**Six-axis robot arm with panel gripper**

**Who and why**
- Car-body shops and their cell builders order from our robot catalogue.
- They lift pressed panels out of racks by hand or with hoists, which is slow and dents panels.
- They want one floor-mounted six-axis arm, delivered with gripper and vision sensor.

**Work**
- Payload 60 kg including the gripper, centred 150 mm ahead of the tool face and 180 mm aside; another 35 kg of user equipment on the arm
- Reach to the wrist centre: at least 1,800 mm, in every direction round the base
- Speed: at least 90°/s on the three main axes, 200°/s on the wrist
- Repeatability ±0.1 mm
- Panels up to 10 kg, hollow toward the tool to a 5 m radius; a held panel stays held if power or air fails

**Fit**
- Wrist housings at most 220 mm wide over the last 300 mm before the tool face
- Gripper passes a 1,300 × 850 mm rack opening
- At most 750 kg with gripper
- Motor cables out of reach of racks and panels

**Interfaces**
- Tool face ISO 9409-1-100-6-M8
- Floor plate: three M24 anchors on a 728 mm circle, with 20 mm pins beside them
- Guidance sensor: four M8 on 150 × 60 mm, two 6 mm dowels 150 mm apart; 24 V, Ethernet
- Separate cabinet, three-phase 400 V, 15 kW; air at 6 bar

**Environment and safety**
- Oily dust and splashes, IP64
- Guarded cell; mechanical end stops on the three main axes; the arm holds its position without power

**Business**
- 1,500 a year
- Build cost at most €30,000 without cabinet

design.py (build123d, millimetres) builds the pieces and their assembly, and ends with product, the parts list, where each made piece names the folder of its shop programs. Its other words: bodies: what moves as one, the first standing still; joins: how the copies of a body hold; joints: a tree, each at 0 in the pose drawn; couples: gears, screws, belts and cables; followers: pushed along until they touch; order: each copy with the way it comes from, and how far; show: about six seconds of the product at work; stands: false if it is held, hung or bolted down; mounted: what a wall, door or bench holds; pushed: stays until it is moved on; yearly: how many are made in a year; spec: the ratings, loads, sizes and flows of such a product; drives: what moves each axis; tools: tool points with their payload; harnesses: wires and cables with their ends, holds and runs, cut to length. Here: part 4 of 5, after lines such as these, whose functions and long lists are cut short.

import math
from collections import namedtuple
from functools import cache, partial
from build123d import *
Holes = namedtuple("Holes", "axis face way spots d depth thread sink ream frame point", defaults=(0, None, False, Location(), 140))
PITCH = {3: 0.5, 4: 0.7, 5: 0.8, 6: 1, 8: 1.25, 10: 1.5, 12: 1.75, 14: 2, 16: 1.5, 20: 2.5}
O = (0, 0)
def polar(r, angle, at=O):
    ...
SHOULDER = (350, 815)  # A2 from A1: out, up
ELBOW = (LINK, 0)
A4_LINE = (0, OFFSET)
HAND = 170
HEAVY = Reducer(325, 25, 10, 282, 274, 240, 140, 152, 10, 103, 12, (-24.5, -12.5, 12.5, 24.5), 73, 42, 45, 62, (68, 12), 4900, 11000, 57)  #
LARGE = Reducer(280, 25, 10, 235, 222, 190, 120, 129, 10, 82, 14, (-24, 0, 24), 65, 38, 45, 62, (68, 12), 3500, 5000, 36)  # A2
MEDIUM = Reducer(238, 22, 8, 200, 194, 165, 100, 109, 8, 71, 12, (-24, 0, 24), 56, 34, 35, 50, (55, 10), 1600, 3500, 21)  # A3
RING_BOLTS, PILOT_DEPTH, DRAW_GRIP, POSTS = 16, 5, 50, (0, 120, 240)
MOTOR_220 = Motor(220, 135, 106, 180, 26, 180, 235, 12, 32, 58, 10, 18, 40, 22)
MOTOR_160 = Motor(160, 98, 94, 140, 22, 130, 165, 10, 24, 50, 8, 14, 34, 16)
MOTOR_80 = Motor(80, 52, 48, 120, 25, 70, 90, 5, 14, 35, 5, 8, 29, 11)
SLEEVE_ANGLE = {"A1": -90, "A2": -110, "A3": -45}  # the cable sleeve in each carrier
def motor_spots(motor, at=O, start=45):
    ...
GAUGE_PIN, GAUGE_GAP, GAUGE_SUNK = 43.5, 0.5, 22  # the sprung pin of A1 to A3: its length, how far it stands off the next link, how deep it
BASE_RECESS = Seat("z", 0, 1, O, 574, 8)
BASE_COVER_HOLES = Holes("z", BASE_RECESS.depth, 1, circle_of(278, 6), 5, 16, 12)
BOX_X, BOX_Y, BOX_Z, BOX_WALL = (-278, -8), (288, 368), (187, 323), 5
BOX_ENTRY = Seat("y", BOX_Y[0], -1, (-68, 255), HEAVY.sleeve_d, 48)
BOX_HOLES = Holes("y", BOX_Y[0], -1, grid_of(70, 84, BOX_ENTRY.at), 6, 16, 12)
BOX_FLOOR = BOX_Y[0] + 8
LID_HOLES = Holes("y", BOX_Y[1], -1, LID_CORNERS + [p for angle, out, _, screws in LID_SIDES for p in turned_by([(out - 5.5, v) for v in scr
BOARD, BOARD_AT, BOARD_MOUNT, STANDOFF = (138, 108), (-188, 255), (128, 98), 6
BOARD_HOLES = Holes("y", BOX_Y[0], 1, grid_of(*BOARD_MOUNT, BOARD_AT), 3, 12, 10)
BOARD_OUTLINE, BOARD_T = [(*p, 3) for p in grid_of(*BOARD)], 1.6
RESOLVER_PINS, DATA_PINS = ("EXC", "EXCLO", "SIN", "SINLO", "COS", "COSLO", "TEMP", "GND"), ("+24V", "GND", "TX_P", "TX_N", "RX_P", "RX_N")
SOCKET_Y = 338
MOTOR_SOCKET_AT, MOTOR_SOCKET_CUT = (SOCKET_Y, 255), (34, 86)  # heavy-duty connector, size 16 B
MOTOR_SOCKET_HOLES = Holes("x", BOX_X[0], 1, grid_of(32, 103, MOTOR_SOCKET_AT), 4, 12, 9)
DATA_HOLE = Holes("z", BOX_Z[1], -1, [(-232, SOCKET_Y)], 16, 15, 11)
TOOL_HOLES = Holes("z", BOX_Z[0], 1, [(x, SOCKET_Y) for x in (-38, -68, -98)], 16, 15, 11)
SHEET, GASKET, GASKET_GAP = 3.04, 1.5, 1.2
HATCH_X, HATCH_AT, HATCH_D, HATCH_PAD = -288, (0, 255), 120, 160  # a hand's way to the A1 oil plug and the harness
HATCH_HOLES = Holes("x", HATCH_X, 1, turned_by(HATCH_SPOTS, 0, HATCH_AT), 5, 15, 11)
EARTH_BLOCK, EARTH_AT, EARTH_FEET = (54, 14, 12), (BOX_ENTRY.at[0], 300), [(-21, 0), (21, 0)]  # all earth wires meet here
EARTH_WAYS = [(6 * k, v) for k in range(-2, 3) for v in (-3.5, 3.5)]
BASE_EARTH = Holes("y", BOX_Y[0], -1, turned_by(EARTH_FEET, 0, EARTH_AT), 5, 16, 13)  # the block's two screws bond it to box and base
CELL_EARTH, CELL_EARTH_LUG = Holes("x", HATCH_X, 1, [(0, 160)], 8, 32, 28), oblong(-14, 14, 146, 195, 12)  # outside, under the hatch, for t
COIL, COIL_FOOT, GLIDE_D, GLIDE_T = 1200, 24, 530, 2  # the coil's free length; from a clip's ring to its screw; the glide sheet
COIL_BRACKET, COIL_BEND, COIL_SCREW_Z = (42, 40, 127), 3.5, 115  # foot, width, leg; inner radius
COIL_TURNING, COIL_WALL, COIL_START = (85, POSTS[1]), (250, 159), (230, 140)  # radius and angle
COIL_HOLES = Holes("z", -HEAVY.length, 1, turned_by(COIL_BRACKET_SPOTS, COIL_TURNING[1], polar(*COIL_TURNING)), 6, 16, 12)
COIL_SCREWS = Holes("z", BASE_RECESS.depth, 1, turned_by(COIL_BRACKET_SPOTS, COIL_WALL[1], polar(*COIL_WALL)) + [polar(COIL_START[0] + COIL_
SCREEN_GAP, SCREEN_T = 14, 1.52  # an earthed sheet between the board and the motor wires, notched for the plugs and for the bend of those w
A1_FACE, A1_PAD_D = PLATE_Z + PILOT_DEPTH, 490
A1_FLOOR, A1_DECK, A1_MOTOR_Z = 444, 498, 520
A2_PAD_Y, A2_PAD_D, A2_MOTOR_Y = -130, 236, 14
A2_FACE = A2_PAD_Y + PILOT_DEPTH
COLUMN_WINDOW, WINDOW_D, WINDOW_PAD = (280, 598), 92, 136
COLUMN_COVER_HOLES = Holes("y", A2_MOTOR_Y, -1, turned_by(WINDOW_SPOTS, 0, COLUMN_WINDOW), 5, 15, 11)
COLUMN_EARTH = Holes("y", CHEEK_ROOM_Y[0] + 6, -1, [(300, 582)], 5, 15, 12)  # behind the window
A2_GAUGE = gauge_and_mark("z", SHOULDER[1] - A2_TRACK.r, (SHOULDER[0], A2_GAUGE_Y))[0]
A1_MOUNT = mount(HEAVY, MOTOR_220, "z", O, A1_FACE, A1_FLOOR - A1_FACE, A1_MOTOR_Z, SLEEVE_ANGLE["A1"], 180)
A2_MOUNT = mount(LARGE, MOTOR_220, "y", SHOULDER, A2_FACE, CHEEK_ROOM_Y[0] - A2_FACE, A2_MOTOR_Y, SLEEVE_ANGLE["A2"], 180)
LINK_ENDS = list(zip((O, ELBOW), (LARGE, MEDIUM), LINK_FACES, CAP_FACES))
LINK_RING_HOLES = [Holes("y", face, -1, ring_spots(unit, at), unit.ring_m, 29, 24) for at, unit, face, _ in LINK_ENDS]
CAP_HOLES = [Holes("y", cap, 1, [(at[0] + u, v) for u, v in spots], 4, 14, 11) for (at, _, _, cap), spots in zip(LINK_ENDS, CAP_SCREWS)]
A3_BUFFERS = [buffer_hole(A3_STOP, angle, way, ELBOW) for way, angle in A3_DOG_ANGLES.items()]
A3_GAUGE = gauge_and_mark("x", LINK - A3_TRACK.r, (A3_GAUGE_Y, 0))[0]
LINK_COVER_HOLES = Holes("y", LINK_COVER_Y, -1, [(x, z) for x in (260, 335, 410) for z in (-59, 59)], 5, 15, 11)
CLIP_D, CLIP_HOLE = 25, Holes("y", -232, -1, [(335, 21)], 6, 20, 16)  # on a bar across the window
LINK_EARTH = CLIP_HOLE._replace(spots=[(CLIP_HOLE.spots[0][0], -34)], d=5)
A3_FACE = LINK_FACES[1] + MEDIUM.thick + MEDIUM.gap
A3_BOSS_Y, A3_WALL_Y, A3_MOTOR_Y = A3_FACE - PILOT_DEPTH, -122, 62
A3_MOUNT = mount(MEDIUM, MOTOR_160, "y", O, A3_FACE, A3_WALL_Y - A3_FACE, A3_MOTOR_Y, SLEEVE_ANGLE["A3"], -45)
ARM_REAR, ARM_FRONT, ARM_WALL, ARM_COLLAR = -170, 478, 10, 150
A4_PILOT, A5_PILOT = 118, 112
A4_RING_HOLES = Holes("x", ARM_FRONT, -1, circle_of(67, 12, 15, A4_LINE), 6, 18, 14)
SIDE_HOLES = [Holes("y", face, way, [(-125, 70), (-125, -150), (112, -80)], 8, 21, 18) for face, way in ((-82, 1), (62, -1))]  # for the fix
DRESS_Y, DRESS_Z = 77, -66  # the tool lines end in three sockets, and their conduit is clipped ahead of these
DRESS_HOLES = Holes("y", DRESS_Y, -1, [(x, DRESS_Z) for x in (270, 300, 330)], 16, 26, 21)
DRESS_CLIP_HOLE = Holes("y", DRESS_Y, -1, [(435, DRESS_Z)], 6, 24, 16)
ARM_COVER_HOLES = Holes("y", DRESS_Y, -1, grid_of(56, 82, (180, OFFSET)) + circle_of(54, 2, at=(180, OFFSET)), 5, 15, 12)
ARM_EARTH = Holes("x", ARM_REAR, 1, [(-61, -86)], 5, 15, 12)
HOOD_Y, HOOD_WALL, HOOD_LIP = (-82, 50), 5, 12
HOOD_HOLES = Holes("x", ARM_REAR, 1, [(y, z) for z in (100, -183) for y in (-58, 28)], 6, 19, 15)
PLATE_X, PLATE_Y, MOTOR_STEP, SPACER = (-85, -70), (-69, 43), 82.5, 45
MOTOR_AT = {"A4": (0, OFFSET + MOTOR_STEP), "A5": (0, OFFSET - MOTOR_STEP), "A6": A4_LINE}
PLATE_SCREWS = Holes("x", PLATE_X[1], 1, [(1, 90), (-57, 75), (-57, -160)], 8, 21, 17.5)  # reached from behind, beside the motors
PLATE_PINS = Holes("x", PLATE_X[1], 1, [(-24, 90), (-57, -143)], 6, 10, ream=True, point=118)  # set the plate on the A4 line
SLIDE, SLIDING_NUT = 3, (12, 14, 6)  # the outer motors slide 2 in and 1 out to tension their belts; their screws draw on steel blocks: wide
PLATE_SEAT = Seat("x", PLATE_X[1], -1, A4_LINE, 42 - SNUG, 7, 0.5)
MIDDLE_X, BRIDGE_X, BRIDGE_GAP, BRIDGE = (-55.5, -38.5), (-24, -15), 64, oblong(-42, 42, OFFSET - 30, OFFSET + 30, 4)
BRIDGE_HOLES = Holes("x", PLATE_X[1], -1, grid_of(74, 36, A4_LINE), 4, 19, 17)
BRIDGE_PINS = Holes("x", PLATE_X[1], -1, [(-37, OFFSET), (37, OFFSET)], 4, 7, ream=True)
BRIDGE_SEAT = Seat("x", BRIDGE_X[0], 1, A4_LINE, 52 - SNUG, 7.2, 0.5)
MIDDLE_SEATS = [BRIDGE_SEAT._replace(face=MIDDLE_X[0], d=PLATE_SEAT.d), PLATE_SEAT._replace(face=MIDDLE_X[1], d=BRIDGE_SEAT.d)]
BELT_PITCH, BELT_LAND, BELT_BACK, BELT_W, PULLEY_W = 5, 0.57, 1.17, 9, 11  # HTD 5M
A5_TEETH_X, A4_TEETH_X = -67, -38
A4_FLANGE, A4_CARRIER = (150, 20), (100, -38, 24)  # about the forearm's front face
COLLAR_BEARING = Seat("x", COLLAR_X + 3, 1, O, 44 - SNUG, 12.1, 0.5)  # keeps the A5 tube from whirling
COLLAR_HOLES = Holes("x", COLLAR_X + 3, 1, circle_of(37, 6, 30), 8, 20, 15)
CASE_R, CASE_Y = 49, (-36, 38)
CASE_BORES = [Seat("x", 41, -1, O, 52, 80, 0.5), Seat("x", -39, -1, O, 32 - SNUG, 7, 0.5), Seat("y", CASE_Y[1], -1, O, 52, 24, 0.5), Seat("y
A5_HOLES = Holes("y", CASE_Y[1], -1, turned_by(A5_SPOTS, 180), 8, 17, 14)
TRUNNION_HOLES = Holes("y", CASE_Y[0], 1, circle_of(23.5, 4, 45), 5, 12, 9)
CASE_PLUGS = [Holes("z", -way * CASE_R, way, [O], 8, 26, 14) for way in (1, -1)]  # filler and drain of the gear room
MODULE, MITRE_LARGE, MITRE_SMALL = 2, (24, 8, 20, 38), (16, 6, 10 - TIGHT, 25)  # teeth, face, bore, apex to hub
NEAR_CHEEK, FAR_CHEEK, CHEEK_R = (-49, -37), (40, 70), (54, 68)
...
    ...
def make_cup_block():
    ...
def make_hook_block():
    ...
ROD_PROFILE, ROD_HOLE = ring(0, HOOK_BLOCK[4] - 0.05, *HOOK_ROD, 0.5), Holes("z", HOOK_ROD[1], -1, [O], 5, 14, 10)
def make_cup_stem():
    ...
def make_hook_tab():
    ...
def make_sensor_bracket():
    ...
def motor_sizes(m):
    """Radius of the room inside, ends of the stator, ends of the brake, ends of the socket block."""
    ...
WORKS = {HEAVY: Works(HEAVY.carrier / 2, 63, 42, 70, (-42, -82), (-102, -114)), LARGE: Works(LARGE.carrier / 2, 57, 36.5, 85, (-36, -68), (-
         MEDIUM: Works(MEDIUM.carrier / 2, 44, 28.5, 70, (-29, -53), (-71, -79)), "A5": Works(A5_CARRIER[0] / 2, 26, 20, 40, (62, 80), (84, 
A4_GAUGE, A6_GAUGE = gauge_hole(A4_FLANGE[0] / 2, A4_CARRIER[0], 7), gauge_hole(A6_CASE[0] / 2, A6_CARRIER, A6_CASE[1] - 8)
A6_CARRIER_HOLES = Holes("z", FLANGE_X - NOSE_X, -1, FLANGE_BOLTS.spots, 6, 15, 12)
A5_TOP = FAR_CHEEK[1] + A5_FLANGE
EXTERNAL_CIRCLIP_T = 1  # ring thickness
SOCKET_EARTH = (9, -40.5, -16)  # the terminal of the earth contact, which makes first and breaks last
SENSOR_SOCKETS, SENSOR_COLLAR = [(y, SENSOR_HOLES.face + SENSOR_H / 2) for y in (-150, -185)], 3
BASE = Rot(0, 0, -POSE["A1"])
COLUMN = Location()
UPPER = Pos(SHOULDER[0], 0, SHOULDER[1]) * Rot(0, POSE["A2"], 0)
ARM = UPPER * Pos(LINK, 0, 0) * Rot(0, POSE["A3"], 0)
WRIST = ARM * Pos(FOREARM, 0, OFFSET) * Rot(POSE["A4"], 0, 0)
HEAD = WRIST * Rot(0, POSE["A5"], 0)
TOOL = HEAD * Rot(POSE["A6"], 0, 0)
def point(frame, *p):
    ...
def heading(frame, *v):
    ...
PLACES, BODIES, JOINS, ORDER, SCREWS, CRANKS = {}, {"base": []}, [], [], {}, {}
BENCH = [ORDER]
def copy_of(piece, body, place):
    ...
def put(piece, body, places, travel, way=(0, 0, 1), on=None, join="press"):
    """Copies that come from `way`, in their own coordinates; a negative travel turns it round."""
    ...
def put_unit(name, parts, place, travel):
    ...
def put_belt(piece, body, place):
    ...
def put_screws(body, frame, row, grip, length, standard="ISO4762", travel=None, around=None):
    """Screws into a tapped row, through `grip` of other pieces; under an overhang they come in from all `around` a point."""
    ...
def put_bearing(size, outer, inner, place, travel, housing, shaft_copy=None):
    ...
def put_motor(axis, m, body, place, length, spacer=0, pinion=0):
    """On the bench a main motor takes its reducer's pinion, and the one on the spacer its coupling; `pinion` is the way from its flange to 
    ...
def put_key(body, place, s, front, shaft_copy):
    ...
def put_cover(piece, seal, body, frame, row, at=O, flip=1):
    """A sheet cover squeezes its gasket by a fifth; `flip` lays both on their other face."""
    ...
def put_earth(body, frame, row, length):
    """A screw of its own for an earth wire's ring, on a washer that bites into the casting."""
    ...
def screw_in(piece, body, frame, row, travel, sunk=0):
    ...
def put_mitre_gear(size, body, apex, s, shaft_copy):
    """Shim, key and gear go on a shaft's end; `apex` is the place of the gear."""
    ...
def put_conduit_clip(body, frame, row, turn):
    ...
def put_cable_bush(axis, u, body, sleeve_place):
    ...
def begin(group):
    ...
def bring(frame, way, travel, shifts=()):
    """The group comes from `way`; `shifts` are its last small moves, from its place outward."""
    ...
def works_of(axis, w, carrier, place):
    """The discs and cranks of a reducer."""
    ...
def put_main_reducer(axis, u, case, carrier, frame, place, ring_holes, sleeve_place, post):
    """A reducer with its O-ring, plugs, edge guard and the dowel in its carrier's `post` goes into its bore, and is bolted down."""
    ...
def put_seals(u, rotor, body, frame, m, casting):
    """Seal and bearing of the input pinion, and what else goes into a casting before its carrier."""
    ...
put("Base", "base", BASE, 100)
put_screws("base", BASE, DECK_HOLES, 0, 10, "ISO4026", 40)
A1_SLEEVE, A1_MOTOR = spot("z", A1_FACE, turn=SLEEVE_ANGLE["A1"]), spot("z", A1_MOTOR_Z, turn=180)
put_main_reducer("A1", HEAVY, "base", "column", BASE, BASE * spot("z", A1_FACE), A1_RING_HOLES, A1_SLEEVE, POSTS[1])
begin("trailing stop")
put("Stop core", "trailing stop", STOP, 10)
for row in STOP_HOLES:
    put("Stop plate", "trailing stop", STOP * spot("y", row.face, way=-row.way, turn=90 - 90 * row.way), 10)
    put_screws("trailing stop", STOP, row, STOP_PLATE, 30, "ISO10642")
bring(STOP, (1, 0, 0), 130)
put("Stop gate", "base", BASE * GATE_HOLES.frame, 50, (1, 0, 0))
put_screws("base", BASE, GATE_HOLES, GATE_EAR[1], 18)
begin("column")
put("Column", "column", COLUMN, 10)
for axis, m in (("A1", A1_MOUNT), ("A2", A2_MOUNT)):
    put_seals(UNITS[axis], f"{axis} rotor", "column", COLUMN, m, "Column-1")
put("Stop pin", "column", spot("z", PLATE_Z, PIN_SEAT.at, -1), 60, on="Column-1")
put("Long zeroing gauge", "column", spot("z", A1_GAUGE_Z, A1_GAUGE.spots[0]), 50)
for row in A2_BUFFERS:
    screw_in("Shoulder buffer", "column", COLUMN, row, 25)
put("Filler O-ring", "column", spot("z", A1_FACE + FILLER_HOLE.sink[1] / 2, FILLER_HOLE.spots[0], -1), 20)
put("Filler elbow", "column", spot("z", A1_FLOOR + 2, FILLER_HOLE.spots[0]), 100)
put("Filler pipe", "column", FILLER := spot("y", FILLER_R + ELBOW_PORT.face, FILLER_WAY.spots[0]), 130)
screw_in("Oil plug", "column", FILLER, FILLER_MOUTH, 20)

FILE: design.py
EARTHS = {"column earth": put_earth("column", COLUMN, COLUMN_EARTH, 10)}
bring(COLUMN, (0, 0, 1), 150)
put_screws("column", COLUMN, A1_MOUNT.bolts, HEAVY.length - 20, 140)
DRIVES = {"A1": put_motor("A1", MOTOR_220, "column", A1_MOTOR, 35, pinion=A1_MOTOR_Z - A1_FACE)}

# Link arm and A2
A2_SLEEVE, A2_MOTOR = spot("y", A2_FACE, SHOULDER, turn=SLEEVE_ANGLE["A2"]), spot("y", A2_MOTOR_Y, SHOULDER, turn=180)
A3_SLEEVE, A3_MOTOR = ARM * spot("y", A3_FACE, turn=SLEEVE_ANGLE["A3"]), ARM * spot("y", A3_MOTOR_Y, turn=-45)
begin("link arm")
put("Link arm", "link arm", UPPER, 10)
for row in A3_BUFFERS:
    screw_in("Elbow buffer", "link arm", UPPER, row, 25)
put_main_reducer("A2", LARGE, "link arm", "column", UPPER, UPPER * spot("y", A2_FACE), LINK_RING_HOLES[0], A2_SLEEVE, POSTS[2])
put_main_reducer("A3", MEDIUM, "link arm", "forearm", UPPER, UPPER * spot("y", A3_FACE, ELBOW, turn=-90), LINK_RING_HOLES[1], A3_SLEEVE, POSTS[2])
CLIP = UPPER * spot("y", CLIP_HOLE.face, (CLIP_HOLE.spots[0][0], 0), turn=90)
put("Cable clip", "link arm", CLIP, 60)
put_screws("link arm", UPPER, CLIP_HOLE, CLIP_T, 14, travel=60)
EARTHS["link earth"] = put_earth("link arm", UPPER, LINK_EARTH, 10)
bring(COLUMN, (0, -1, 0), 200)
put_screws("column", COLUMN, A2_MOUNT.bolts, LARGE.length - 20, 120, travel=260)
DRIVES["A2"] = put_motor("A2", MOTOR_220, "column", A2_MOTOR, 35, pinion=A2_MOTOR_Y - A2_FACE)
screw_in("Long zeroing gauge", "column", COLUMN, A2_GAUGE, 70, GAUGE_SUNK)

# Forearm with the wrist drive unit, and A3
WRIST_MOTORS = {axis: ARM * spot("x", PLATE_X[0] - SPACER * (axis == "A6"), at, -1, 180) for axis, at in MOTOR_AT.items()}
on_a4_line = lambda x, way=1: ARM * spot("x", x, A4_LINE, way, 180)
begin("forearm")
put("Forearm", "forearm", ARM, 10)
put_seals(MEDIUM, "A3 rotor", "forearm", ARM, A3_MOUNT, "Forearm-1")
for row, sunk in zip(SIDE_HOLES, (0, 4)):
    put_screws("forearm", ARM, row, -sunk, 10, "ISO4026")
TOOL_SOCKETS = {"air": "Air inlet", "power": "Tool power socket", "ethernet": "Ethernet socket"}
OUTLETS = {name: ARM * spot("y", DRESS_Y, at) for name, at in zip(TOOL_SOCKETS, DRESS_HOLES.spots[::-1])}
put("Dowel 6x14", "forearm", [ARM * spot("x", PLATE_X[1] - 7, at) for at in PLATE_PINS.spots], -120, on="Forearm-1")
begin("wrist drive")
put("Motor plate", "forearm", ARM, 10)
put("Dowel 4x12", "forearm", [ARM * spot("x", PLATE_X[1] - 6, at) for at in BRIDGE_PINS.spots], 10, on="Motor plate-1")
for axis in ("A4", "A5"):  # their screws are tightened last, with the belts drawn taut
    put("Sliding nut", "forearm", [ARM * spot("x", PLATE_X[1] - SLIDING_NUT[2], at) for at in motor_spots(MOTOR_80, MOTOR_AT[axis])], 10)
    DRIVES[axis] = put_motor(axis, MOTOR_80, "forearm", WRIST_MOTORS[axis], 25)
put("Motor spacer", "forearm", on_a4_line(PLATE_X[0], -1), 160)

DRIVES["A6"] = put_motor("A6", MOTOR_80, "forearm", WRIST_MOTORS["A6"], 65, SPACER)
put("Motor pulley", "A4 rotor", ARM * spot("x", A4_TEETH_X + PULLEY_W, MOTOR_AT["A4"], -1, 180), -30, on=DRIVES["A4"][1])
put("Motor pulley", "A5 rotor", ARM * spot("x", A5_TEETH_X, MOTOR_AT["A5"], 1, 180), 30, on=DRIVES["A5"][1])


def put_driven_pulley(axis, place, teeth_x, turn, *seats):
    """The pulley with both its bearings goes into the rear seat; its belt follows before a bridge closes over it."""
    begin(f"{axis} pulley")
    name = put(f"{axis} pulley", f"{axis} shaft", place, 10)
    for seat, housing in seats:
        put_bearing(f"{PULLEYS[axis][3][-1][0]:.0f}x{seat.d:.0f}", "forearm", f"{axis} shaft", on_a4_line(seat.face, seat.way), 20, housing, name)
    bring(ARM, (1, 0, 0), 40)
    put_belt("Arm belt", "forearm", ARM * spot("x", teeth_x + 1, A4_LINE, turn=turn))


put_driven_pulley("A5", on_a4_line(A5_TEETH_X + PULLEY_W, -1), A5_TEETH_X, -90, (PLATE_SEAT, "Motor plate-1"), (MIDDLE_SEATS[0], "Middle bridge-1"))
put("Middle bridge", "forearm", ARM, 50, (1, 0, 0))
put("Dowel 4x12", "forearm", [ARM * spot("x", MIDDLE_PINS.face - 6, at) for at in MIDDLE_PINS.spots], 10, on="Middle bridge-1")
put_driven_pulley("A4", on_a4_line(A4_TEETH_X), A4_TEETH_X, 90, (MIDDLE_SEATS[1], "Middle bridge-1"), (BRIDGE_SEAT, "Bearing bridge-1"))
put("Bearing bridge", "forearm", ARM, 30, (1, 0, 0))
put_screws("forearm", ARM, BRIDGE_HOLES, BRIDGE_X[1] - PLATE_X[1] - BRIDGE_SCREW_HOLES.sink[1], 60)
bring(ARM, (-1, 0, 0), 170)
put_screws("forearm", ARM, PLATE_SCREWS, PLATE_X[1] - PLATE_X[0], 30, travel=190)
bring(COLUMN, (0, 1, 0), 260)
put_screws("forearm", ARM, A3_MOUNT.bolts, MEDIUM.length - 20, 100, travel=200)
DRIVES["A3"] = put_motor("A3", MOTOR_160, "forearm", A3_MOTOR, 30, pinion=A3_MOTOR_Y - A3_FACE)
screw_in("Long zeroing gauge", "link arm", UPPER, A3_GAUGE, 70, GAUGE_SUNK)

# Wrist
REARWARD = WRIST * spot("x", 0, way=-1, turn=180)
SMALL_TURN, LARGE_TURN = 180 / MITRE_SMALL[0], 180 / MITRE_LARGE[0]


def put_cartridge(piece, body, shaft_body, frame, at, screws, grip, length, carried=()):
    """A cross shaft with its bearings and mitre gear goes in as one, with the bearing `carried` outside; the pulley is drawn on after the screws."""
    place = frame * spot("y", 0, at, -1)
    keyed = place * Rot(0, 0, SMALL_TURN)
    begin(piece.lower())
    housing, name = put(piece, body, place, 10), f"Cross shaft-{len(PLACES.get('Cross shaft', [])) + 1}"
    if carried:
        put_bearing(*carried, housing)
    begin(f"shaft of the {piece.lower()}")
    put("Cross shaft", shaft_body, keyed * Pos(0, 0, 13), 10)
    put_bearing("6900", body, shaft_body, place * Pos(0, 0, CARTRIDGE[1] - 6), 25, housing, name)
    bring(place, (0, 0, 1), 60)
    put_bearing("6900", body, shaft_body, place * Pos(0, 0, CARTRIDGE[0]), -25, housing, name)  # pressed by both rings at once, with the shaft's end on the anvil
    put_key(shaft_body, keyed * Pos(0, 0, 13), CROSS_SHAFT, False, name)
    put_mitre_gear("Small", shaft_body, keyed, CROSS_SHAFT, name)
    bring(place, (0, 0, 1), 60)
    put_screws(body, frame, screws, grip, length)
    put("Head pulley", shaft_body, keyed * spot("z", CARTRIDGE[1] + 14, way=-1), -20, on=name)
    put("Belt guide", shaft_body, keyed * Pos(0, 0, CARTRIDGE[1] + 14), 10)
    put_screws(shaft_body, keyed * Pos(0, 0, 13), DRAW_HOLE, WASHER_T, 10, "ISO7380")


begin("wrist")
put("Wrist housing", "wrist", WRIST, 10)
for row in CASE_PLUGS:
    screw_in("Grease plug", "wrist", WRIST, row, 15, 2)
begin("inner shafts")
put("A5 tube", "A5 shaft", REARWARD * Pos(0, 0, 26), 10)
put("Steady bush", "A5 shaft", REARWARD * Pos(0, 0, 26 + A5_TUBE.length / 2), -A5_TUBE.length / 2 - 20, on="A5 tube-1")
put_screws("A5 shaft", REARWARD * Pos(0, 0, 26), STEADY_SCREW, STEADY_R + 4 - STEADY_SCREW.face, 4, "ISO4026")
for seat in NEEDLE_SEATS:
    put("Needle bearing", "A5 shaft", REARWARD * spot("z", 26 + seat.face + seat.way * seat.depth, way=-seat.way), 15, on="A5 tube-1")
    put("Shaft seal 10", "A5 shaft", REARWARD * spot("z", 26 + seat.face + seat.way * (seat.depth - NEEDLE[2] - NEEDLE_SEAL / 2), way=-1), 10 * seat.way, on="A5 tube-1")  # both lips face the gear room
put_bearing("6804", "wrist", "A5 shaft", REARWARD * Pos(0, 0, 39), -25, "Wrist housing-1", "A5 tube-1")
put_mitre_gear("Large", "A5 shaft", REARWARD, A5_TUBE, "A5 tube-1")
begin("centre shaft")
put("A6 shaft", "A6 rotor", REARWARD * Pos(0, 0, 13), 10)
put_key("A6 rotor", REARWARD * Pos(0, 0, 13), A6_SHAFT, True, "A6 shaft-1")
put("Small mitre gear", "A6 rotor", REARWARD, -20, on="A6 shaft-1")
put("Thrust washer", "A6 rotor", REARWARD * Pos(0, 0, MITRE_SMALL[3]), A6_SHAFT.length)
bring(WRIST, (1, 0, 0), 920)
A6_CLIP = REARWARD * Pos(0, 0, 13 + A6_SHAFT.length - A6_SHAFT.clip - EXTERNAL_CIRCLIP_T)
put("Rear washer", "A6 rotor", A6_CLIP * Pos(0, 0, -WASHER_T), 25)
put("Circlip", "A6 rotor", A6_CLIP, 25, on="A6 shaft-1", join="snap")
bring(WRIST, (1, 0, 0), 980)
put_bearing("22x44", "wrist", "A5 shaft", WRIST * spot("x", COLLAR_BEARING.face + COLLAR_BEARING.depth, way=-1), 620, "Wrist housing-1", "A5 tube-1")
put("End cap", "wrist", WRIST * spot("x", CASE_BORES[0].face - 8), 15, on="Wrist housing-1")
A4_UNIT = ARM * spot("x", ARM_FRONT, A4_LINE, turn=180)
begin("A4 reducer")  # its tube is pressed in on the bench, with the input standing on an anvil in the carrier's bore
put_unit("A4 reducer", {"case": "forearm", "carrier": "wrist", "input": "A4 shaft"}, A4_UNIT, 10)
begin("outer shaft")
put("A4 tube", "A4 shaft", on_a4_line(ARM_FRONT - 36, -1), 10, on="A4 reducer input-1")
put_key("A4 shaft", on_a4_line(ARM_FRONT - 36, -1), A4_TUBE, True, "A4 tube-1")
bring(ARM, (-1, 0, 0), 30)
bring(ARM, (-1, 0, 0), 620)
put_screws("wrist", WRIST, COLLAR_HOLES, A4_CARRIER[2] - A4_CARRIER[1] - 9, 65)
put(f"O-ring {A4_PILOT}", "forearm", A4_UNIT * Pos(0, 0, -7.5), -600)
screw_in("A4 zeroing gauge", "forearm", A4_UNIT, A4_GAUGE, 30)
put("Swing head", "head", HEAD, 130, (1, 0, 0))
for row in NOSE_PLUGS:
    screw_in("Grease plug", "head", HEAD, row, 18, 6)
put("Dowel 4x12", "head", HEAD * spot("y", A5_PIN.face - 6, A5_PIN.spots[0]), 10, on="Swing head-1")
begin("A5 reducer")
A5_UNIT = WRIST * spot("y", 0, turn=180)
BENCH[-1].append({"put": [copy_of("A5 reducer case", "head", HEAD * spot("y", 0)), copy_of("A5 reducer carrier", "wrist", A5_UNIT), copy_of("A5 reducer input", "A5 input", A5_UNIT * Rot(0, 0, LARGE_TURN)),
                          *works_of("A5", WORKS["A5"], "wrist", A5_UNIT)]})
put_mitre_gear("Large", "A5 input", A5_UNIT * Rot(0, 0, LARGE_TURN), A5_TUBE, "A5 reducer input-1")
bring(WRIST, (0, 1, 0), 80)
put_screws("wrist", WRIST, A5_HOLES, A5_CARRIER[1] - CASE_Y[1] - 9, 65)
put("Dowel 4x12", "head", HEAD * spot("y", A5_TOP - 6, A5_PIN.spots[0]), 10, on="A5 reducer case-1")
GEAR_COVER_AT = HEAD * spot("y", A5_TOP)
put("Gear cover", "head", GEAR_COVER_AT, 20)
put_screws("head", HEAD, A5_RING_HOLES, A5_FLANGE + GEAR_COVER_T, 40)
screw_in("Zeroing gauge", "head", GEAR_COVER_AT, A5_GAUGE, 12)
put_cartridge("Trunnion", "wrist", "A6 first cross shaft", WRIST, O, TRUNNION_HOLES, 8.5, 16, ("60x78", "head", "wrist", HEAD * spot("y", NEAR_CHEEK[0]), 30, "Swing head-1"))
put_cartridge("Bearing sleeve", "head", "A6 second cross shaft", HEAD, (CROSS_X, 0), SLEEVE_HOLES, 2.4, 10)
put_belt("Head belt", "head", HEAD * spot("y", -CARTRIDGE[1] - 4, way=-1))
IDLER_PLACE = HEAD * spot("y", NEAR_CHEEK[0], IDLER_AT, -1)
begin("idler")
put("Eccentric", "head", IDLER_PLACE, 10)
put_bearing("6003", "idler", "head", IDLER_PLACE * Pos(0, 0, IDLER_TOP - IDLER[2]), -20, None, "Eccentric-1")
put("Idler ring", "head", IDLER_PLACE, -10)
bring(IDLER_PLACE, (0, 0, 1), 25)
put_screws("head", HEAD, IDLER_HOLE, ECCENTRIC_H - ECCENTRIC_HOLE.sink[1], 25)
put("Belt cover", "head", HEAD * spot("y", NEAR_CHEEK[0], way=-1), 30)
put_screws("head", HEAD, BELT_COVER_HOLES, BELT_COVER_GRIP, 25)
begin("A6 reducer")  # on the bench a collet holds it by its carrier
A6_UNIT = HEAD * spot("x", NOSE_X, turn=180)
BENCH[-1].append({"put": [copy_of("A6 reducer carrier", "flange", TOOL * spot("x", NOSE_X)), copy_of("A6 reducer case", "head", A6_UNIT), copy_of("A6 reducer input", "A6 input", HEAD * spot("x", CROSS_X))]})
put("Dowel 4x12", "flange", TOOL * spot("x", FLANGE_X - 6, FLANGE_DOWEL.spots[0]), 10, on="A6 reducer carrier-1")
put_mitre_gear("Small", "A6 input", HEAD * spot("x", CROSS_X), CROSS_SHAFT, "A6 reducer input-1")
screw_in("A6 zeroing gauge", "head", A6_UNIT, A6_GAUGE, 16)
bring(HEAD, (1, 0, 0), 50)
put_screws("head", HEAD, A6_RING_HOLES, A6_CASE[1] - 8, 30)
for row in A5_BUFFERS:
    put("Wrist buffer", "head", HEAD * spot("z", row.face, row.spots[0], -row.way), 20)
put("Tool flange", "flange", TOOL, 20, (1, 0, 0))
put_screws("flange", TOOL * spot("x", NOSE_X), A6_CARRIER_HOLES, 5.5, 16)
bring(ARM, (1, 0, 0), 600)
put_screws("forearm", ARM, A4_RING_HOLES, A4_FLANGE[1] - 12, 20, travel=34, around=A4_LINE)

# Connector box, harness and covers
put("Connector box", "base", BASE, 30, (0, 1, 0))
put_screws("base", BASE, BOX_HOLES, BOX_FLOOR - BOX_Y[0], 18)
put("Serrated washer M5", "base", [BASE * spot("y", BOX_FLOOR, at) for at in BASE_EARTH.spots], 80)
put("Earth block", "base", EARTH_PLACE := BASE * spot("y", BOX_FLOOR + SERRATED_T, EARTH_AT), 80)
put_screws("base", BASE, BASE_EARTH, BOX_FLOOR - BOX_Y[0] + SERRATED_T + EARTH_BLOCK[2], 30, travel=80)
put_earth("base", BASE, CELL_EARTH, 16)
put("Standoff", "base", [BASE * spot("y", BOX_FLOOR, at) for at in BOARD_HOLES.spots], 12)
BOARD_PLACE = BASE * spot("y", BOX_FLOOR + STANDOFF, BOARD_AT)
put("Resolver board", "base", BOARD_PLACE, 90)
put("Long standoff", "base", [BASE * spot("y", BOX_FLOOR + STANDOFF + BOARD_T, at) for at in BOARD_HOLES.spots], 70)
put("Board screen", "base", BOARD_PLACE * Pos(0, 0, BOARD_T + SCREEN_GAP), 70)
put_screws("base", BASE, BOARD_HOLES._replace(face=BOX_FLOOR + STANDOFF + BOARD_T + SCREEN_GAP, way=-1), SCREEN_T, 5)
MOTOR_SOCKET = BASE * spot("x", BOX_X[0], MOTOR_SOCKET_AT, -1)
put("Motor socket", "base", MOTOR_SOCKET, 20)
put_screws("base", BASE, MOTOR_SOCKET_HOLES, 4, 10)
put("Data socket", "base", BASE * spot("z", BOX_Z[1], DATA_HOLE.spots[0]), 12)
for piece, at in zip(TOOL_SOCKETS.values(), TOOL_HOLES.spots):
    put(piece, "base", BASE * spot("z", BOX_Z[0], at, -1), 12)
ENTRY = BASE * spot("y", BOX_Y[0] - 45, BOX_ENTRY.at, -1)


def put_coil_clip(body, bracket, face, way, turn):
    """On the outer or the inner face of a bracket's leg."""
    screw = bracket * spot("x", face, (0, COIL_SCREW_Z), way, turn)
    put("Coil clip", body, clip := screw * Pos(-COIL_FOOT, 0), 20)
    put_screws(body, screw, Holes("z", 0, -1, [O], 6, 0), CLIP_T, 14, travel=60)
    put("Lock nut M6", body, screw * spot("z", -SHEET, way=-1), 60)
    return clip


begin("turning bracket")
put("Coil bracket", "column", TURNING_BRACKET := A1_SLEEVE * spot("z", COIL_HOLES.face, polar(*COIL_TURNING), -1, COIL_TURNING[1]), 20)
COIL_CLIPS = {"coil end": put_coil_clip("column", TURNING_BRACKET, 0, 1, -90)}
bring(COLUMN, (0, 0, -1), 280)
put_screws("column", A1_SLEEVE, COIL_HOLES, SHEET, 14)
put_cable_bush("A1", HEAVY, "column", A1_SLEEVE)
put("A1 cable bush", "base", ENTRY, MOUTH + 5, on="Base-1")
put_cable_bush("A2", LARGE, "column", A2_SLEEVE)
put_cable_bush("A3", MEDIUM, "forearm", A3_SLEEVE)
EARTHS["forearm earth"] = put_earth("forearm", ARM, ARM_EARTH, 10)
for name, piece in TOOL_SOCKETS.items():  # their lines are drawn out through the holes and joined first
    put(piece, "forearm", OUTLETS[name], 12)
ARM_CLIP_POST = ARM * spot("y", ARM_CLIP_SCREW.face, ARM_CLIP_SCREW.spots[0], -1, 90)
ARM_CLIP = ARM_CLIP_POST * Pos(-TOOL_CLIP_FOOT, 0, CLIP_POST)
put("Arm gasket", "forearm", ARM * spot("y", DRESS_Y + (GASKET + GASKET_GAP) / 2, way=-1), -20)
begin("arm cover")  # its clip is closed round the tool lines in the hand hole's mouth
put("Arm cover", "forearm", ARM * spot("y", ARM_CLIP_SCREW.face + SHEET, way=-1), -20)
put_screws("forearm", ARM, ARM_CLIP_SCREW, SHEET, 40)
for piece, place in (("Clip post", ARM_CLIP_POST), ("Tool cable clip", ARM_CLIP), ("Lock nut M6", ARM_CLIP * Pos(TOOL_CLIP_FOOT, 0, CLIP_T))):
    put(piece, "forearm", place, 40)
bring(ARM, (0, 1, 0), 50)
put_screws("forearm", ARM, ARM_COVER_HOLES, GASKET_GAP + SHEET, 12, "ISO7380")
put_cover("Box lid", "Box gasket", "base", BASE, LID_HOLES, flip=-1)
put_cover("Base hatch", "Hatch gasket", "base", BASE, HATCH_HOLES, HATCH_AT)
begin("base cover")  # its two clips are closed round the harness below the drum
COIL_FLOOR = BASE_RECESS.depth + GLIDE_T
put("Base cover", "base", BASE * Pos(0, 0, BASE_RECESS.depth - SHEET), -20)
put("Glide sheet", "base", BASE * Pos(0, 0, BASE_RECESS.depth), 20)
put_screws("base", BASE, COIL_SCREWS, SHEET, 16, "ISO7380")
put("Coil bracket", "base", WALL_BRACKET := BASE * spot("z", COIL_FLOOR, polar(*COIL_WALL), turn=COIL_WALL[1]), 20)
COIL_CLIPS["coil start"] = BASE * spot("z", COIL_FLOOR, polar(*COIL_START), turn=COIL_START[1])
put("Coil clip", "base", COIL_CLIPS["coil start"], 20)
put("Lock nut M6", "base", [BASE * spot("z", COIL_FLOOR + grip, at) for at, grip in zip(COIL_SCREWS.spots, (SHEET, SHEET, CLIP_T))], 130)
COIL_CLIPS["drum wall"] = put_coil_clip("base", WALL_BRACKET, -SHEET, -1, 180)
bring(BASE, (0, 0, -1), 170)
put_screws("base", BASE, BASE_COVER_HOLES, SHEET, 12, "ISO7380")
put_cover("Column cover", "Column gasket", "column", COLUMN, COLUMN_COVER_HOLES, COLUMN_WINDOW)
put_cover("Link cover", "Link gasket", "link arm", UPPER, LINK_COVER_HOLES)
for name, (at, _, _, face), row in zip(("Shoulder", "Elbow"), LINK_ENDS, CAP_HOLES):
    put(f"{name} gasket", "link arm", UPPER * spot("y", face + (GASKET - GASKET_GAP) / 2, at, -1), 70)
    put(f"{name} cap", "link arm", UPPER * spot("y", face - GASKET_GAP, at, -1), 70)
    put("Washer M4", "link arm", [UPPER * spot("y", face - GASKET_GAP - CAP_WALL, p, -1) for p in row.spots], 70)
    put_screws("link arm", UPPER, row, GASKET_GAP + CAP_WALL + WASHER_M4, 14, travel=70)
put("Hood", "forearm", ARM, 130, (-1, 0, 0))
put_screws("forearm", ARM, HOOD_HOLES, HOOD_LIP, 25, travel=100)
for piece, body, frame, m, place in (("Large plug cover", "column", COLUMN, A1_MOUNT, A1_MOTOR), ("Large plug cover", "column", COLUMN, A2_MOUNT, A2_MOTOR), ("Small plug cover", "forearm", ARM, A3_MOUNT, A3_MOTOR)):
    put(piece, body, place, 220)
    put_screws(body, frame, m.cover, SCREEN_T, 10, travel=220)

# Gripper
def rail_place(k):
    return TOOL * spot("y", 0, (RAIL_X, RAIL_Z[k]))


def put_profile(piece, kind, place, travel, nuts=()):
    """A profile comes with the slot nuts slid into it, and its ends capped."""
    begin(f"{piece.lower()} {len(PLACES.get(piece, [])) + 1}")
    name = put(piece, "flange", place, 10)
    start, end = PROFILES[kind][:2]
    for nut in sorted(nuts, key=lambda n: (place.inverse() * n).position.Z):
        BENCH[-1].append({"put": [copy_of("Slot nut", "flange", nut)], "from": heading(place, 0, 0, 1), "travel": end - start})
    for level, way in ((start, -1), (end, 1)):
        put("Profile cap", "flange", place * spot("z", level, way=way), 12, on=name)
    bring(TOOL, (-1, 0, 0), travel)


def into_nuts(axis, face, way, spots):
    return Holes(axis, face, way, spots, 6, SLOT_DEPTH)

def put_rail(k, kind):
    nuts = [TOOL * spot("x", RAIL_BACK, at, -1) for at in TOOL_PLATE_SPOTS + EJECTOR_SPOTS if at[1] == RAIL_Z[k]] + [TOOL * spot("z", BRACKET_Z, at, turn=90) for at in BRACKET_SPOTS if k == 1]
    put_profile(f"{kind.capitalize()} rail", kind, rail_place(k), 20, nuts)
    crossings = [(y, RAIL_Z[k]) for y in (-UPRIGHT_Y, UPRIGHT_Y)]
    put("Washer M6", "flange", [TOOL * spot("x", RAIL_BACK, at, -1) for at in crossings], 5)
    put_screws("flange", TOOL, into_nuts("x", RAIL_BACK + PROFILE, 1, crossings), PROFILE + WASHER_M6, 40)


EJECTOR_SPOTS = [(EJECTOR_AT[0] + s * (EJECTOR[0] / 2 - 8), EJECTOR_AT[1]) for s in (-1, 1)]
put("Dowel 8x20", "flange", TOOL * spot("x", HAND - 10, FLANGE_PIN.spots[0]), 15, on="Tool flange-1")
put("Adapter", "flange", TOOL, 20, (1, 0, 0))
put_screws("flange", TOOL, FLANGE_HOLES, ADAPTER_FLANGE, 25, travel=150)
CONDUIT_CLIPS = {"forearm": put_conduit_clip("forearm", ARM, DRESS_CLIP_HOLE, -90), "neck": put_conduit_clip("wrist", WRIST, NECK_CLIP_HOLE, -90), "gripper": put_conduit_clip("flange", TOOL, POST_HOLE, -90)}
put("Dowel 6x14", "flange", TOOL * spot("x", ADAPTER_END - 7, TOOL_PLATE_PIN.spots[0]), 12, on="Adapter-1")
put("Tool plate", "flange", TOOL, 20, (1, 0, 0))
put_screws("flange", TOOL, TOOL_PLATE_HOLES, TOOL_PLATE_T - TOOL_PLATE_FIXING[0].sink[1], 16)
begin("gripper")
for y in (-UPRIGHT_Y, UPRIGHT_Y):
    put_profile("Upright", "upright", TOOL * Pos(RAIL_X + PROFILE, y, 0), 20, [TOOL * spot("x", RAIL_BACK + PROFILE, (y, z), -1, 90) for z in RAIL_Z])
for k, kind in enumerate(("middle", "middle", "bottom"), 1):
    put_rail(k, kind)
begin("sensor")
BENCH[-1].append({"put": [copy_of(f"Sensor {part}", "flange", TOOL) for part in ("body", "lamp", "lamp window")]})
put("Dowel 6x14", "flange", [TOOL * spot("z", SENSOR_PINS.face - 6, at) for at in SENSOR_PINS.spots], -12, on="Sensor body-1")
put("Sensor bracket", "flange", TOOL * Pos(0, 0, BRACKET_Z), -12)
put_screws("flange", TOOL, SENSOR_HOLES, BRACKET_T - 0.04, 14, "ISO10642")
bring(TOOL, (0, 0, 1), 300)
put_screws("flange", TOOL, into_nuts("z", BRACKET_Z, -1, BRACKET_SPOTS), BRACKET_T, 14)
put_rail(0, "top")
FITTINGS = []
for blocks, size, kind in ((HOLDERS, CUP_BLOCK, "Cup"), (HOOKS, HOOK_BLOCK, "Hook")):
    for n, (rail, y, up) in enumerate(blocks):
        foot = TOOL * spot("z", RAIL_Z[rail] + up * PROFILE / 2, (RAIL_X, y), up)
        stem = foot * spot("x", STEM_SETTINGS[n] if kind == "Cup" else 0, (0, size[3]))
        put(f"{kind} block", "flange", foot, 10)
        put("Washer M6", "flange", foot * spot("z", -PROFILE, way=-1), 5)
        put_screws("flange", foot, into_nuts("z", 0, 1, [O]), PROFILE + WASHER_M6, 40)
        put("Cup stem" if kind == "Cup" else "Hook rod", "flange", stem, 80)
        put_screws("flange", foot, block_holes(size)[1], size[3] + size[4] / 2 - 0.03 + 8 - size[2], 8, "ISO4026")
        if kind == "Cup":
            put(("Oval cup", "Round cup", "Round cup", "Small cup")[n], "flange", stem * Pos(0, 0, STEM[1]), 15)
            FITTINGS.append((put("Hose fitting", "flange", stem * spot("z", STEM[0], way=-1), 15), stem * spot("z", STEM[0] - 40, way=-1)))
        else:
            put("Hook tab", "flange", stem * Pos(0, 0, HOOK_ROD[1]), 10)
            put_screws("flange", stem, ROD_HOLE, HOOK_TAB_T, 12, "ISO7380")
EJECTOR_PLACE = TOOL * spot("x", RAIL_BACK, EJECTOR_AT, -1)
put("Ejector", "flange", EJECTOR_PLACE, 20)
put_screws("flange", TOOL, into_nuts("x", RAIL_BACK, 1, EJECTOR_SPOTS), 8, 16)
bring(TOOL, (1, 0, 0), 60)
put_screws("flange", TOOL, into_nuts("x", RAIL_BACK, 1, TOOL_PLATE_SPOTS), TOOL_PLATE_T, 20)

# ---- Wiring
# The cabinet (3 x 400 V, 15 kW) holds the fuses, the six servo stages, the brake outputs and the two-channel stop circuit, which takes the torque off and lets the brakes close.
#   Motor socket   A1, A2: 400 V, 12 A, and A3: 8 A, on 2.5 mm2; A4 to A6: 2.6 A on 0.5 mm2; each from its own stage, with its earth; each brake 24 V, 1 A, from its own output
#   Earth          4 mm2 from the motor socket's earth contact to a block on box and base; from there a wire to each motor, and to a screw of its own in column, link arm and forearm
#   Data socket    24 V, 0.3 A and RS-422 to the resolver board, which has its own fuse, makes 5 V and reaches each resolver and thermistor by a cable whose screen it earths;
#                  the cabinet's battery keeps this rail up until the brakes have stopped the arm, and the board writes each motor turn to its FRAM
#   Tool sockets   24 V, 1.2 A for the sensor; 24 V, two outputs (suction off, blow off) and one input (panel held) for the ejector; Ethernet; air at 6 bar
#                  Without power the ejector goes on sucking, and without air its non-return valve keeps the vacuum. The arm moves off only while the panel is reported held.
#                  The cups share one vacuum, with no valve between them and the switch: one open cup keeps it under 0.3 bar, and the switch closes at 0.6.
def end_on(copy, by, frame, at, out, row=None, **more):
    return {"on": copy, "by": by, "at": point(frame, *at), "out": heading(frame, *out), **({"row": heading(frame, *row)} if row else {}), **more}


def hold(copy, frame, at, way, how="by"):
    return {**({how: copy} if copy else {}), "at": point(frame, *at), "along": heading(frame, *way)}


def led(frame, *points):
    return [point(frame, *p) for p in points]


MOTORS = {"A1": (MOTOR_220, A1_MOTOR, 12), "A2": (MOTOR_220, A2_MOTOR, 12), "A3": (MOTOR_160, A3_MOTOR, 8), **{axis: (MOTOR_80, place, 2.6) for axis, place in WRIST_MOTORS.items()}}
HOSE = "black PU hose 6x4"
CORES = (("U", "black"), ("V", "brown"), ("PE", "green-yellow"), ("BRAKE+", "red"), ("BRAKE-", "blue"), ("W", "grey"))
INLETS = {name: BASE * spot("z", BOX_Z[0] + 8, at) for name, at in zip(("air", "power", "ethernet"), TOOL_HOLES.spots)}
EJECTOR_PORTS = [(13 * k - 32.5, 0, EJECTOR[2]) for k in range(6)]
ENDS = {
    "motors": end_on("Motor socket-1", "spring", MOTOR_SOCKET, (0, 0, -10), (0, 0, -1), pins={str(k + 1): point(MOTOR_SOCKET, 7 * (k % 4) - 10.5, 8 * (k // 4) - 36, -10) for k in range(40)}),  # its contacts are crimped
    "earths": end_on("Earth block-1", "spring", EARTH_PLACE, (2, 0, EARTH_BLOCK[2]), (0, 0, 1), pins={str(k): point(EARTH_PLACE, *at, EARTH_BLOCK[2]) for k, at in enumerate(EARTH_WAYS[1:], 1)}),
    "link earth": end_on(EARTHS["link earth"], "ring M5", UPPER * spot("y", LINK_EARTH.face, LINK_EARTH.spots[0]), (0, 0, 0), (1, 0, 0), (0, 0, 1)),
    "column earth": end_on(EARTHS["column earth"], "ring M5", spot("y", COLUMN_EARTH.face, COLUMN_EARTH.spots[0], turn=90), (0, 0, 0), (1, 0, 0), (0, 0, 1)),
    "forearm earth": end_on(EARTHS["forearm earth"], "ring M5", ARM * spot("x", ARM_REAR, ARM_EARTH.spots[0], -1, 90), (0, 0, 0), (1, 0, 0), (0, 0, 1)),
}
for name, piece in TOOL_SOCKETS.items():
    by, more = ("fitting", {}) if name == "air" else ("solder", {"row": (0, 1, 0), "pitch": 1.8})
    ENDS[name] = end_on(f"{piece}-1", by, INLETS[name], (0, 0, 0), (0, 0, 1), **more)
    ENDS[f"{name} outlet"] = end_on(f"{piece}-2", by, OUTLETS[name], (0, 0, -8), (0, 0, -1), **more)
DRESS_ENDS = {
    "air": end_on("Air inlet-2", "fitting", OUTLETS["air"], (0, 0, 10), (0, 0, 1)),
    "power": end_on("Tool power socket-2", "M12 8", OUTLETS["power"], (0, 0, 8), (0, 0, 1)),
    "ethernet": end_on("Ethernet socket-2", "M12 4", OUTLETS["ethernet"], (0, 0, 8), (0, 0, 1)),
    "sensor power": end_on("Sensor body-1", "M12 8", TOOL, (SENSOR_X[0] - SENSOR_COLLAR, *SENSOR_SOCKETS[0]), (-1, 0, 0)),
    "sensor data": end_on("Sensor body-1", "M12 4", TOOL, (SENSOR_X[0] - SENSOR_COLLAR, *SENSOR_SOCKETS[1]), (-1, 0, 0)),
    "valve": end_on("Ejector-1", "M8 5", EJECTOR_PLACE, EJECTOR_PORTS[0], (0, 0, 1)),
    "ejector": end_on("Ejector-1", "fitting", EJECTOR_PLACE, EJECTOR_PORTS[1], (0, 0, 1)),
}
SENSOR_CORES = [["SENSOR 24V", "1", "2", "brown", 1.2], ["SENSOR 0V", "2", "7", "blue", 1.2]]
VALVE_CORES = [["VALVE 24V", "3", "1", "red", 0.2], ["VALVE 0V", "4", "3", "pink", 0.2], ["SUCTION OFF", "5", "2", "white", 0.1], ["PANEL HELD", "6", "4", "black", 0.02], ["BLOW OFF", "7", "5", "grey", 0.1]]
ETHERNET = {"kind": "4x0.14 screened twisted pair robot cable", "from": "ethernet",
            "cores": [[net, str(k), str(k), colour, 0.05] for k, (net, colour) in enumerate((("TD+", "yellow"), ("RD+", "white"), ("TD-", "orange"), ("RD-", "blue")), 1)]}
DRESS_CABLES = [{"kind": HOSE, "d": 6, "from": "air", "to": "ejector"}, {**ETHERNET, "to": "sensor data"},
                {"kind": "2x0.5 robot cable", "from": "power", "to": "sensor power", "cores": SENSOR_CORES}, {"kind": "5x0.14 robot cable", "from": "power", "to": "valve", "cores": VALVE_CORES}]
WIRES, CABLES = [], [{"kind": HOSE, "d": 6, "from": "air", "to": "air outlet"}, {**ETHERNET, "to": "ethernet outlet"},
                     {"kind": "7x0.34 robot cable", "from": "power", "to": "power outlet", "cores": [[net, pin, pin, colour, amps] for net, pin, _, colour, amps in SENSOR_CORES + VALVE_CORES]}]
for k, (axis, (m, place, amps)) in enumerate(MOTORS.items()):
    housing, small = DRIVES[axis][0].replace("stator", "housing"), m is MOTOR_80
    for name, plug, side in (("power", "M17 6" if small else "M23 6", 1), ("resolver", "M12 8", -1)):
        at = ((m.frame + m.box) / 2, side * m.plugs * (-1 if axis == "A4" else 1), motor_sizes(m)[3][small])  # the wrist motors are plugged from behind, in the open
        ENDS[f"{axis} {name}"] = end_on(housing, plug, place, at, (0, 0, 1 if small else -1), fitted_in_place=True, keyed="labelled sleeve, and by length")
    ENDS[f"{axis} input"] = {"board": "Resolver board-1", "ref": f"J{k + 1}", "keyed": "labelled sleeve"}
    WIRES += [[*(("PE", f"earths.{k + 1}") if net == "PE" else (f"{axis} {net}", f"motors.{6 * k + pin}")), f"{axis} power.{pin}", f"{0.5 if small or 'BRAKE' in net else 2.5} mm2 {colour} flex 600 V", 0 if net == "PE" else 1 if "BRAKE" in net else amps]
              for pin, (net, colour) in enumerate(CORES, 1)]
    CABLES.append({"kind": "8x0.14 screened twisted pair robot cable", "from": f"{axis} input", "to": f"{axis} resolver",
                   "cores": [[net if net == "GND" else f"{axis}_{net}", str(pin), str(pin), colour, 0.05] for pin, (net, colour) in enumerate(zip(RESOLVER_PINS, "white brown green yellow grey pink blue red".split()), 1)]})  # its screen ends on pin 9
WIRES += [["PE", f"earths.{pin}", f"{name}.1", "2.5 mm2 green-yellow flex 600 V", 0] for pin, name in enumerate(EARTHS, len(MOTORS) + 1)]
HOLDS = {
    "entry": hold("A1 cable bush-2", ENTRY, (0, 0, -MOUTH / 2), (0, 0, 1)),
    "A1 mouth": hold("A1 cable bush-1", A1_SLEEVE, (HEAVY.sleeve, 0, MOUTH / 2 - HEAVY.length), (0, 0, 1)),
    "A2 mouth": hold("A2 cable bush-1", A2_SLEEVE, (LARGE.sleeve, 0, MOUTH / 2 - LARGE.length), (0, 0, -1)),
    "A3 mouth": hold("A3 cable bush-1", A3_SLEEVE, (MEDIUM.sleeve, 0, MOUTH / 2 - MEDIUM.length), (0, 0, 1)),
    "A1": hold(None, A1_SLEEVE, (HEAVY.sleeve, 0, -BUSH / 2), (0, 0, 1)),
    "cheek": hold(None, COLUMN, (262, -45, 590), (0.3, 0, 1)),
    "link": hold("Cable clip-1", CLIP, (0, 0, CLIP_D / 2 + 1.3), (0, 1, 0)),
    "A3": hold(None, A3_SLEEVE, (MEDIUM.sleeve, 0, -BUSH / 2), (0, 0, 1)),
    "rear": hold(None, ARM, (-38, -62, -55), (-1, 0.1, 0)),
    "elbow": hold(None, ARM, (62, -10, -88), (0, 1, 0)),
    "wall": hold("Tool cable clip-1", ARM_CLIP, (0, 0, BUNDLE["tool"] / 2 + 1.3), (0, -1, 0)) | {"after": "@arm cover"},
}
HOLDS |= {name: hold(f"Coil clip-{k}", clip, (0, 0, BUNDLE["A1"] / 2 + 1.3), (0, 1, 0)) | ({"after": "@base cover"} if k > 1 else {}) for k, (name, clip) in enumerate(COIL_CLIPS.items(), 1)}
HOLDS |= {f"{axis} {piece.lower()}": hold(f"{piece}-{k + 1}", PLACES[piece][k], (0, 0, -4), (0, 0, 1)) for k, axis in enumerate(SLEEVE_ANGLE) for piece in GROMMETS}


def round_a1(*places):
    """Points in the base, by radius, angle and level."""
    return led(BASE, *((*polar(r, angle), z) for r, angle, z in places))


def covered(cover, *via):
    return {"via": list(via), "cover": cover}

RUNS = [
    covered("sleeve", "motors", 255, *led(BASE, (-120, SOCKET_Y + 4, MOTOR_SOCKET_AT[1])), "entry"),
    ["earths", 110, "entry"],
    ["link", 90, "link earth"],
    ["cheek", 70, "column earth"],
    ["rear", 165, "forearm earth"],
    *([name, 115, "entry"] for name in INLETS),
    *([f"{axis} input", 165 + 28 * (k // 2), "entry"] for k, axis in enumerate(MOTORS)),
    covered("sleeve", "entry", 335, *round_a1((200, 121, 252), (222, 150, 215)), "drum wall", 160, "coil start"),
    covered("sleeve", "coil start", COIL, *round_a1((213, 75, 27), (195, 10, 27), (175, -55, 27), (152, -120, 60), (128, -185, 95)), "coil end"),
    covered("sleeve", "coil end", 290, [*polar(100, -30), 150], "A1 mouth", 117, "A1"),
    *(covered("sleeve", "A1", length, [-10, -HEAVY.sleeve, A1_FLOOR + 3], [-60, y, 462], f"A1 {name} grommet", last, f"A1 {name}") for name, y, length, last in (("power", -52, 210, 58), ("resolver", -30, 225, 83))),
    covered("ties", "A1", 390, [6, -HEAVY.sleeve, A1_FLOOR + 3], [90, -60, 472], [200, -50, 478], "cheek"),
    *(covered("sleeve", "cheek", length, [x, -60, 740], f"A2 {name} grommet", last, f"A2 {name}") for name, x, length, last in (("power", 225, 300, 58), ("resolver", 245, 265, 83))),
    covered("sleeve", "cheek", 345, [305, -35, 690], *led(A2_SLEEVE, (LARGE.sleeve, 0, 20)), "A2 mouth", 490, *led(UPPER, (20, -305, 0), (170, -280, 0)), "link"),
    covered("sleeve", "link", 645, *led(UPPER, (470, -260, 0), (600, -320, 30), (740, -280, 0)), "A3 mouth", 77, "A3"),
    covered("sleeve", "A3", 170, "elbow"),
    *(covered("sleeve", "elbow", length, f"{name} grommet", last, name) for name, length, last in (("A3 power", 71, 29), ("A3 resolver", 84, 52))),
    covered("ties", "A3", 140, *led(ARM, (38, A3_WALL_Y + 2, -43)), "rear"),
    *(covered("sleeve", "rear", length, *led(ARM, (-190, y, z)), name) for name, length, y, z in (
        ("A4 power", 250, -50, -15), ("A4 resolver", 295, -64, -15), ("A5 power", 245, -50, -76), ("A5 resolver", 290, -66, -76), ("A6 power", 295, -50, -5), ("A6 resolver", 350, -64, -5))),
    covered("braid", "elbow", 135, "wall"),
    *(["wall", length, *led(ARM, (x - 35, 35, z - 12)), f"{name} outlet"] for name, length, (x, z) in zip(TOOL_SOCKETS, (190, 160, 125), DRESS_HOLES.spots[::-1])),
]
# The dress pack is a wear part with plugs at both ends: one bow of conduit for A4, another for A5 and A6.
DRESS_HOLDS = {name: hold(f"Conduit clip-{k}", clip, (0, 0, BUNDLE["conduit"] / 2 + 1.3), (0, 1, 0)) for k, (name, clip) in enumerate(CONDUIT_CLIPS.items(), 1)}
DRESS_RUNS = [
    *([name, length, "forearm"] for name, length in zip(TOOL_SOCKETS, (125, 160, 205))),
    covered("conduit 14", "forearm", 900, *led(ARM, (540, 330, -280)), "neck", 930, *led(ARM, (850, 300, -20)), *led(TOOL, (120, 150, 150)), "gripper"),
    *(["gripper", length, name] for name, length in (("sensor power", 205), ("sensor data", 245), ("valve", 205), ("ejector", 220))),
]


def on_rail(copy, rail, y, way, *lead):
    return copy, (RAIL_BACK - 3.5, y, RAIL_Z[rail]), (0, way, 0), lead


def on_upright(copy, y, *lead):
    return copy, (RAIL_X + 11.5, y, -240), (0, 0, -1), lead


# Each cup's hose: the port of the ejector, the ties on its way, and the lengths between them
HOSES = [(2, [], [330]),
         (3, [on_rail("Middle rail-2", 2, -160, -1), on_upright("Upright-1", -UPRIGHT_Y, (RAIL_BACK - 6, -290, -130))], [430, 285, 335]),
         (4, [on_upright("Upright-2", UPRIGHT_Y - 9), on_rail("Bottom rail-1", 3, 220, -1, (RAIL_BACK - 6, 305, -345)), on_rail("Bottom rail-1", 3, 40, -1)], [325, 225, 185, 215]),
         (5, [on_upright("Upright-2", UPRIGHT_Y)], [325, 260])]
HARNESSES = [
    # Crimped and tested on a board; the contacts snap into the motors' plug housings after threading. The split bushes are closed round it from the open ends
    {"name": "Arm", "after": "A3 cable bush-1", "ends": ENDS, "holds": HOLDS, "runs": RUNS, "wires": WIRES, "cables": CABLES},
    {"name": "Dress pack", "ends": DRESS_ENDS, "holds": DRESS_HOLDS, "runs": DRESS_RUNS, "cables": DRESS_CABLES},
    {"name": "Earth lead", "after": "Data socket-1", "runs": [["socket", 205, *led(BASE, (-150, SOCKET_Y + 10, EARTH_AT[1])), "block"]], "wires": [["PE", "socket.1", "block.1", "4 mm2 green-yellow flex 600 V", 0]],
     "ends": {"socket": end_on("Motor socket-1", "screw", MOTOR_SOCKET, SOCKET_EARTH, (0, 0, -1)), "block": end_on("Earth block-1", "spring", EARTH_PLACE, (*EARTH_WAYS[0], EARTH_BLOCK[2]), (0, 0, 1))}},
    {"name": "Data lead", "after": "Data socket-1", "runs": [{"via": ["socket", 50, "board"], "cover": "twisted"}],
     "ends": {"socket": end_on("Data socket-1", "solder", BASE, (*DATA_HOLE.spots[0], BOX_Z[1] - 8), (0, 0, -1), (1, 0, 0), pitch=2), "board": {"board": "Resolver board-1", "ref": "J7"}},
     "wires": [[net, f"socket.{pin}", f"board.{pin}", f"AWG26 {colour}", 0.3] for pin, (net, colour) in enumerate(zip(DATA_PINS, "red black white brown green yellow".split()), 1)]},
    *({"name": f"Vacuum hose {k}", "holds": {f"tie {n}": hold(copy, TOOL, at, way, "tie") for n, (copy, at, way, _) in enumerate(ties)},
       "ends": {"ejector": end_on("Ejector-1", "fitting", EJECTOR_PLACE, EJECTOR_PORTS[port], (0, 0, 1)), "cup": end_on(fitting, "fitting", mouth, (0, 0, 0), (0, 0, 1))},
       "runs": [["ejector", *(item for n in range(len(ties)) for item in (lengths[n], *led(TOOL, *ties[n][3]), f"tie {n}")), lengths[-1], "cup"]], "cables": [{"kind": HOSE, "d": 6, "from": "ejector", "to": "cup"}]}
      for k, ((port, ties, lengths), (fitting, mouth)) in enumerate(zip(HOSES, FITTINGS), 1)),
]


# ---- The list of pieces
ORANGE, GREY, BLACK, WHITE = "#f7a000 paint", "#5c5a60 paint", "#1c1a1e paint", "#eeeeee paint"
PIECES, SHAPES = {}, {}


def tapped(*rows):
    ends = lambda row, at: [list(plane_of(row.axis, row.face + row.way * depth, at).origin) for depth in (0, row.thread)]
    return [{"male": False, "d": row.d, "pitch": PITCH[row.d], **dict(zip(("from", "to"), ends(row, at)))} for row in rows for at in row.spots]


def stud(d, length, above=0):
    return [{"male": True, "d": d, "pitch": PITCH[d], "from": [0, 0, above], "to": [0, 0, -length]}]


def made(material, finish, *makers):
    for make in makers:
        folder = make.__name__[5:]
        name = folder.replace("_", " ").capitalize()
        PIECES[name], SHAPES[name] = {"folder": folder, "material": material, "finish": finish}, make


def bought(name, shape, sold_as, material=None, finish=None, grams=None, **more):
    PIECES[name], SHAPES[name] = {"bought": sold_as, **({"material": material, "finish": finish, "grams": grams} if material else {}), **more}, shape


made("cast iron", GREY, make_base)
made("ductile iron", ORANGE, make_column, make_wrist_housing)
made("aluminium A356", ORANGE, make_link_arm, make_forearm, make_hood, make_swing_head, make_belt_cover)  # link arm, forearm and swing head in T6
made("aluminium A356", "#38363b paint", make_connector_box)
made("aluminium 5052-H32", ORANGE, make_column_cover, make_link_cover, make_arm_cover)
made("aluminium 5052-H32", "#48464c paint", make_box_lid)
made("aluminium 5052-H32", "aluminium", make_sensor_bracket, make_hook_tab, make_board_screen)
made("mild steel S235", GREY, make_base_cover, make_base_hatch)
made("structural steel S355", "zinc steel", make_stop_plate)
made("steel DC01", "zinc steel", make_belt_guide, make_coil_bracket)
made("steel DC01", BLACK, make_large_plug_cover, make_small_plug_cover)
made("HDPE", "white plastic", make_stop_core)
made("acetal (POM)", "white plastic", make_glide_sheet)
made("ABS", "#2a282d plastic", make_shoulder_cap, make_elbow_cap)
made("rubber EPDM", "black rubber", make_box_gasket, make_hatch_gasket, make_column_gasket, make_link_gasket, make_arm_gasket, make_shoulder_gasket, make_elbow_gasket)
made("alloy steel 42CrMo4", "blackened steel", make_stop_pin)
made("phosphor bronze", "bronze", make_thrust_washer, make_rear_washer)
made("aluminium 6061-T6", GREY, make_stop_gate)
made("FR4", "green", make_resolver_board)
made("aluminium 6061-T6", "aluminium", make_motor_plate, make_middle_bridge, make_bearing_bridge, make_motor_spacer, make_cup_block, make_hook_block, make_cup_stem)
made("aluminium 6061-T6", WHITE, make_adapter, make_tool_plate)
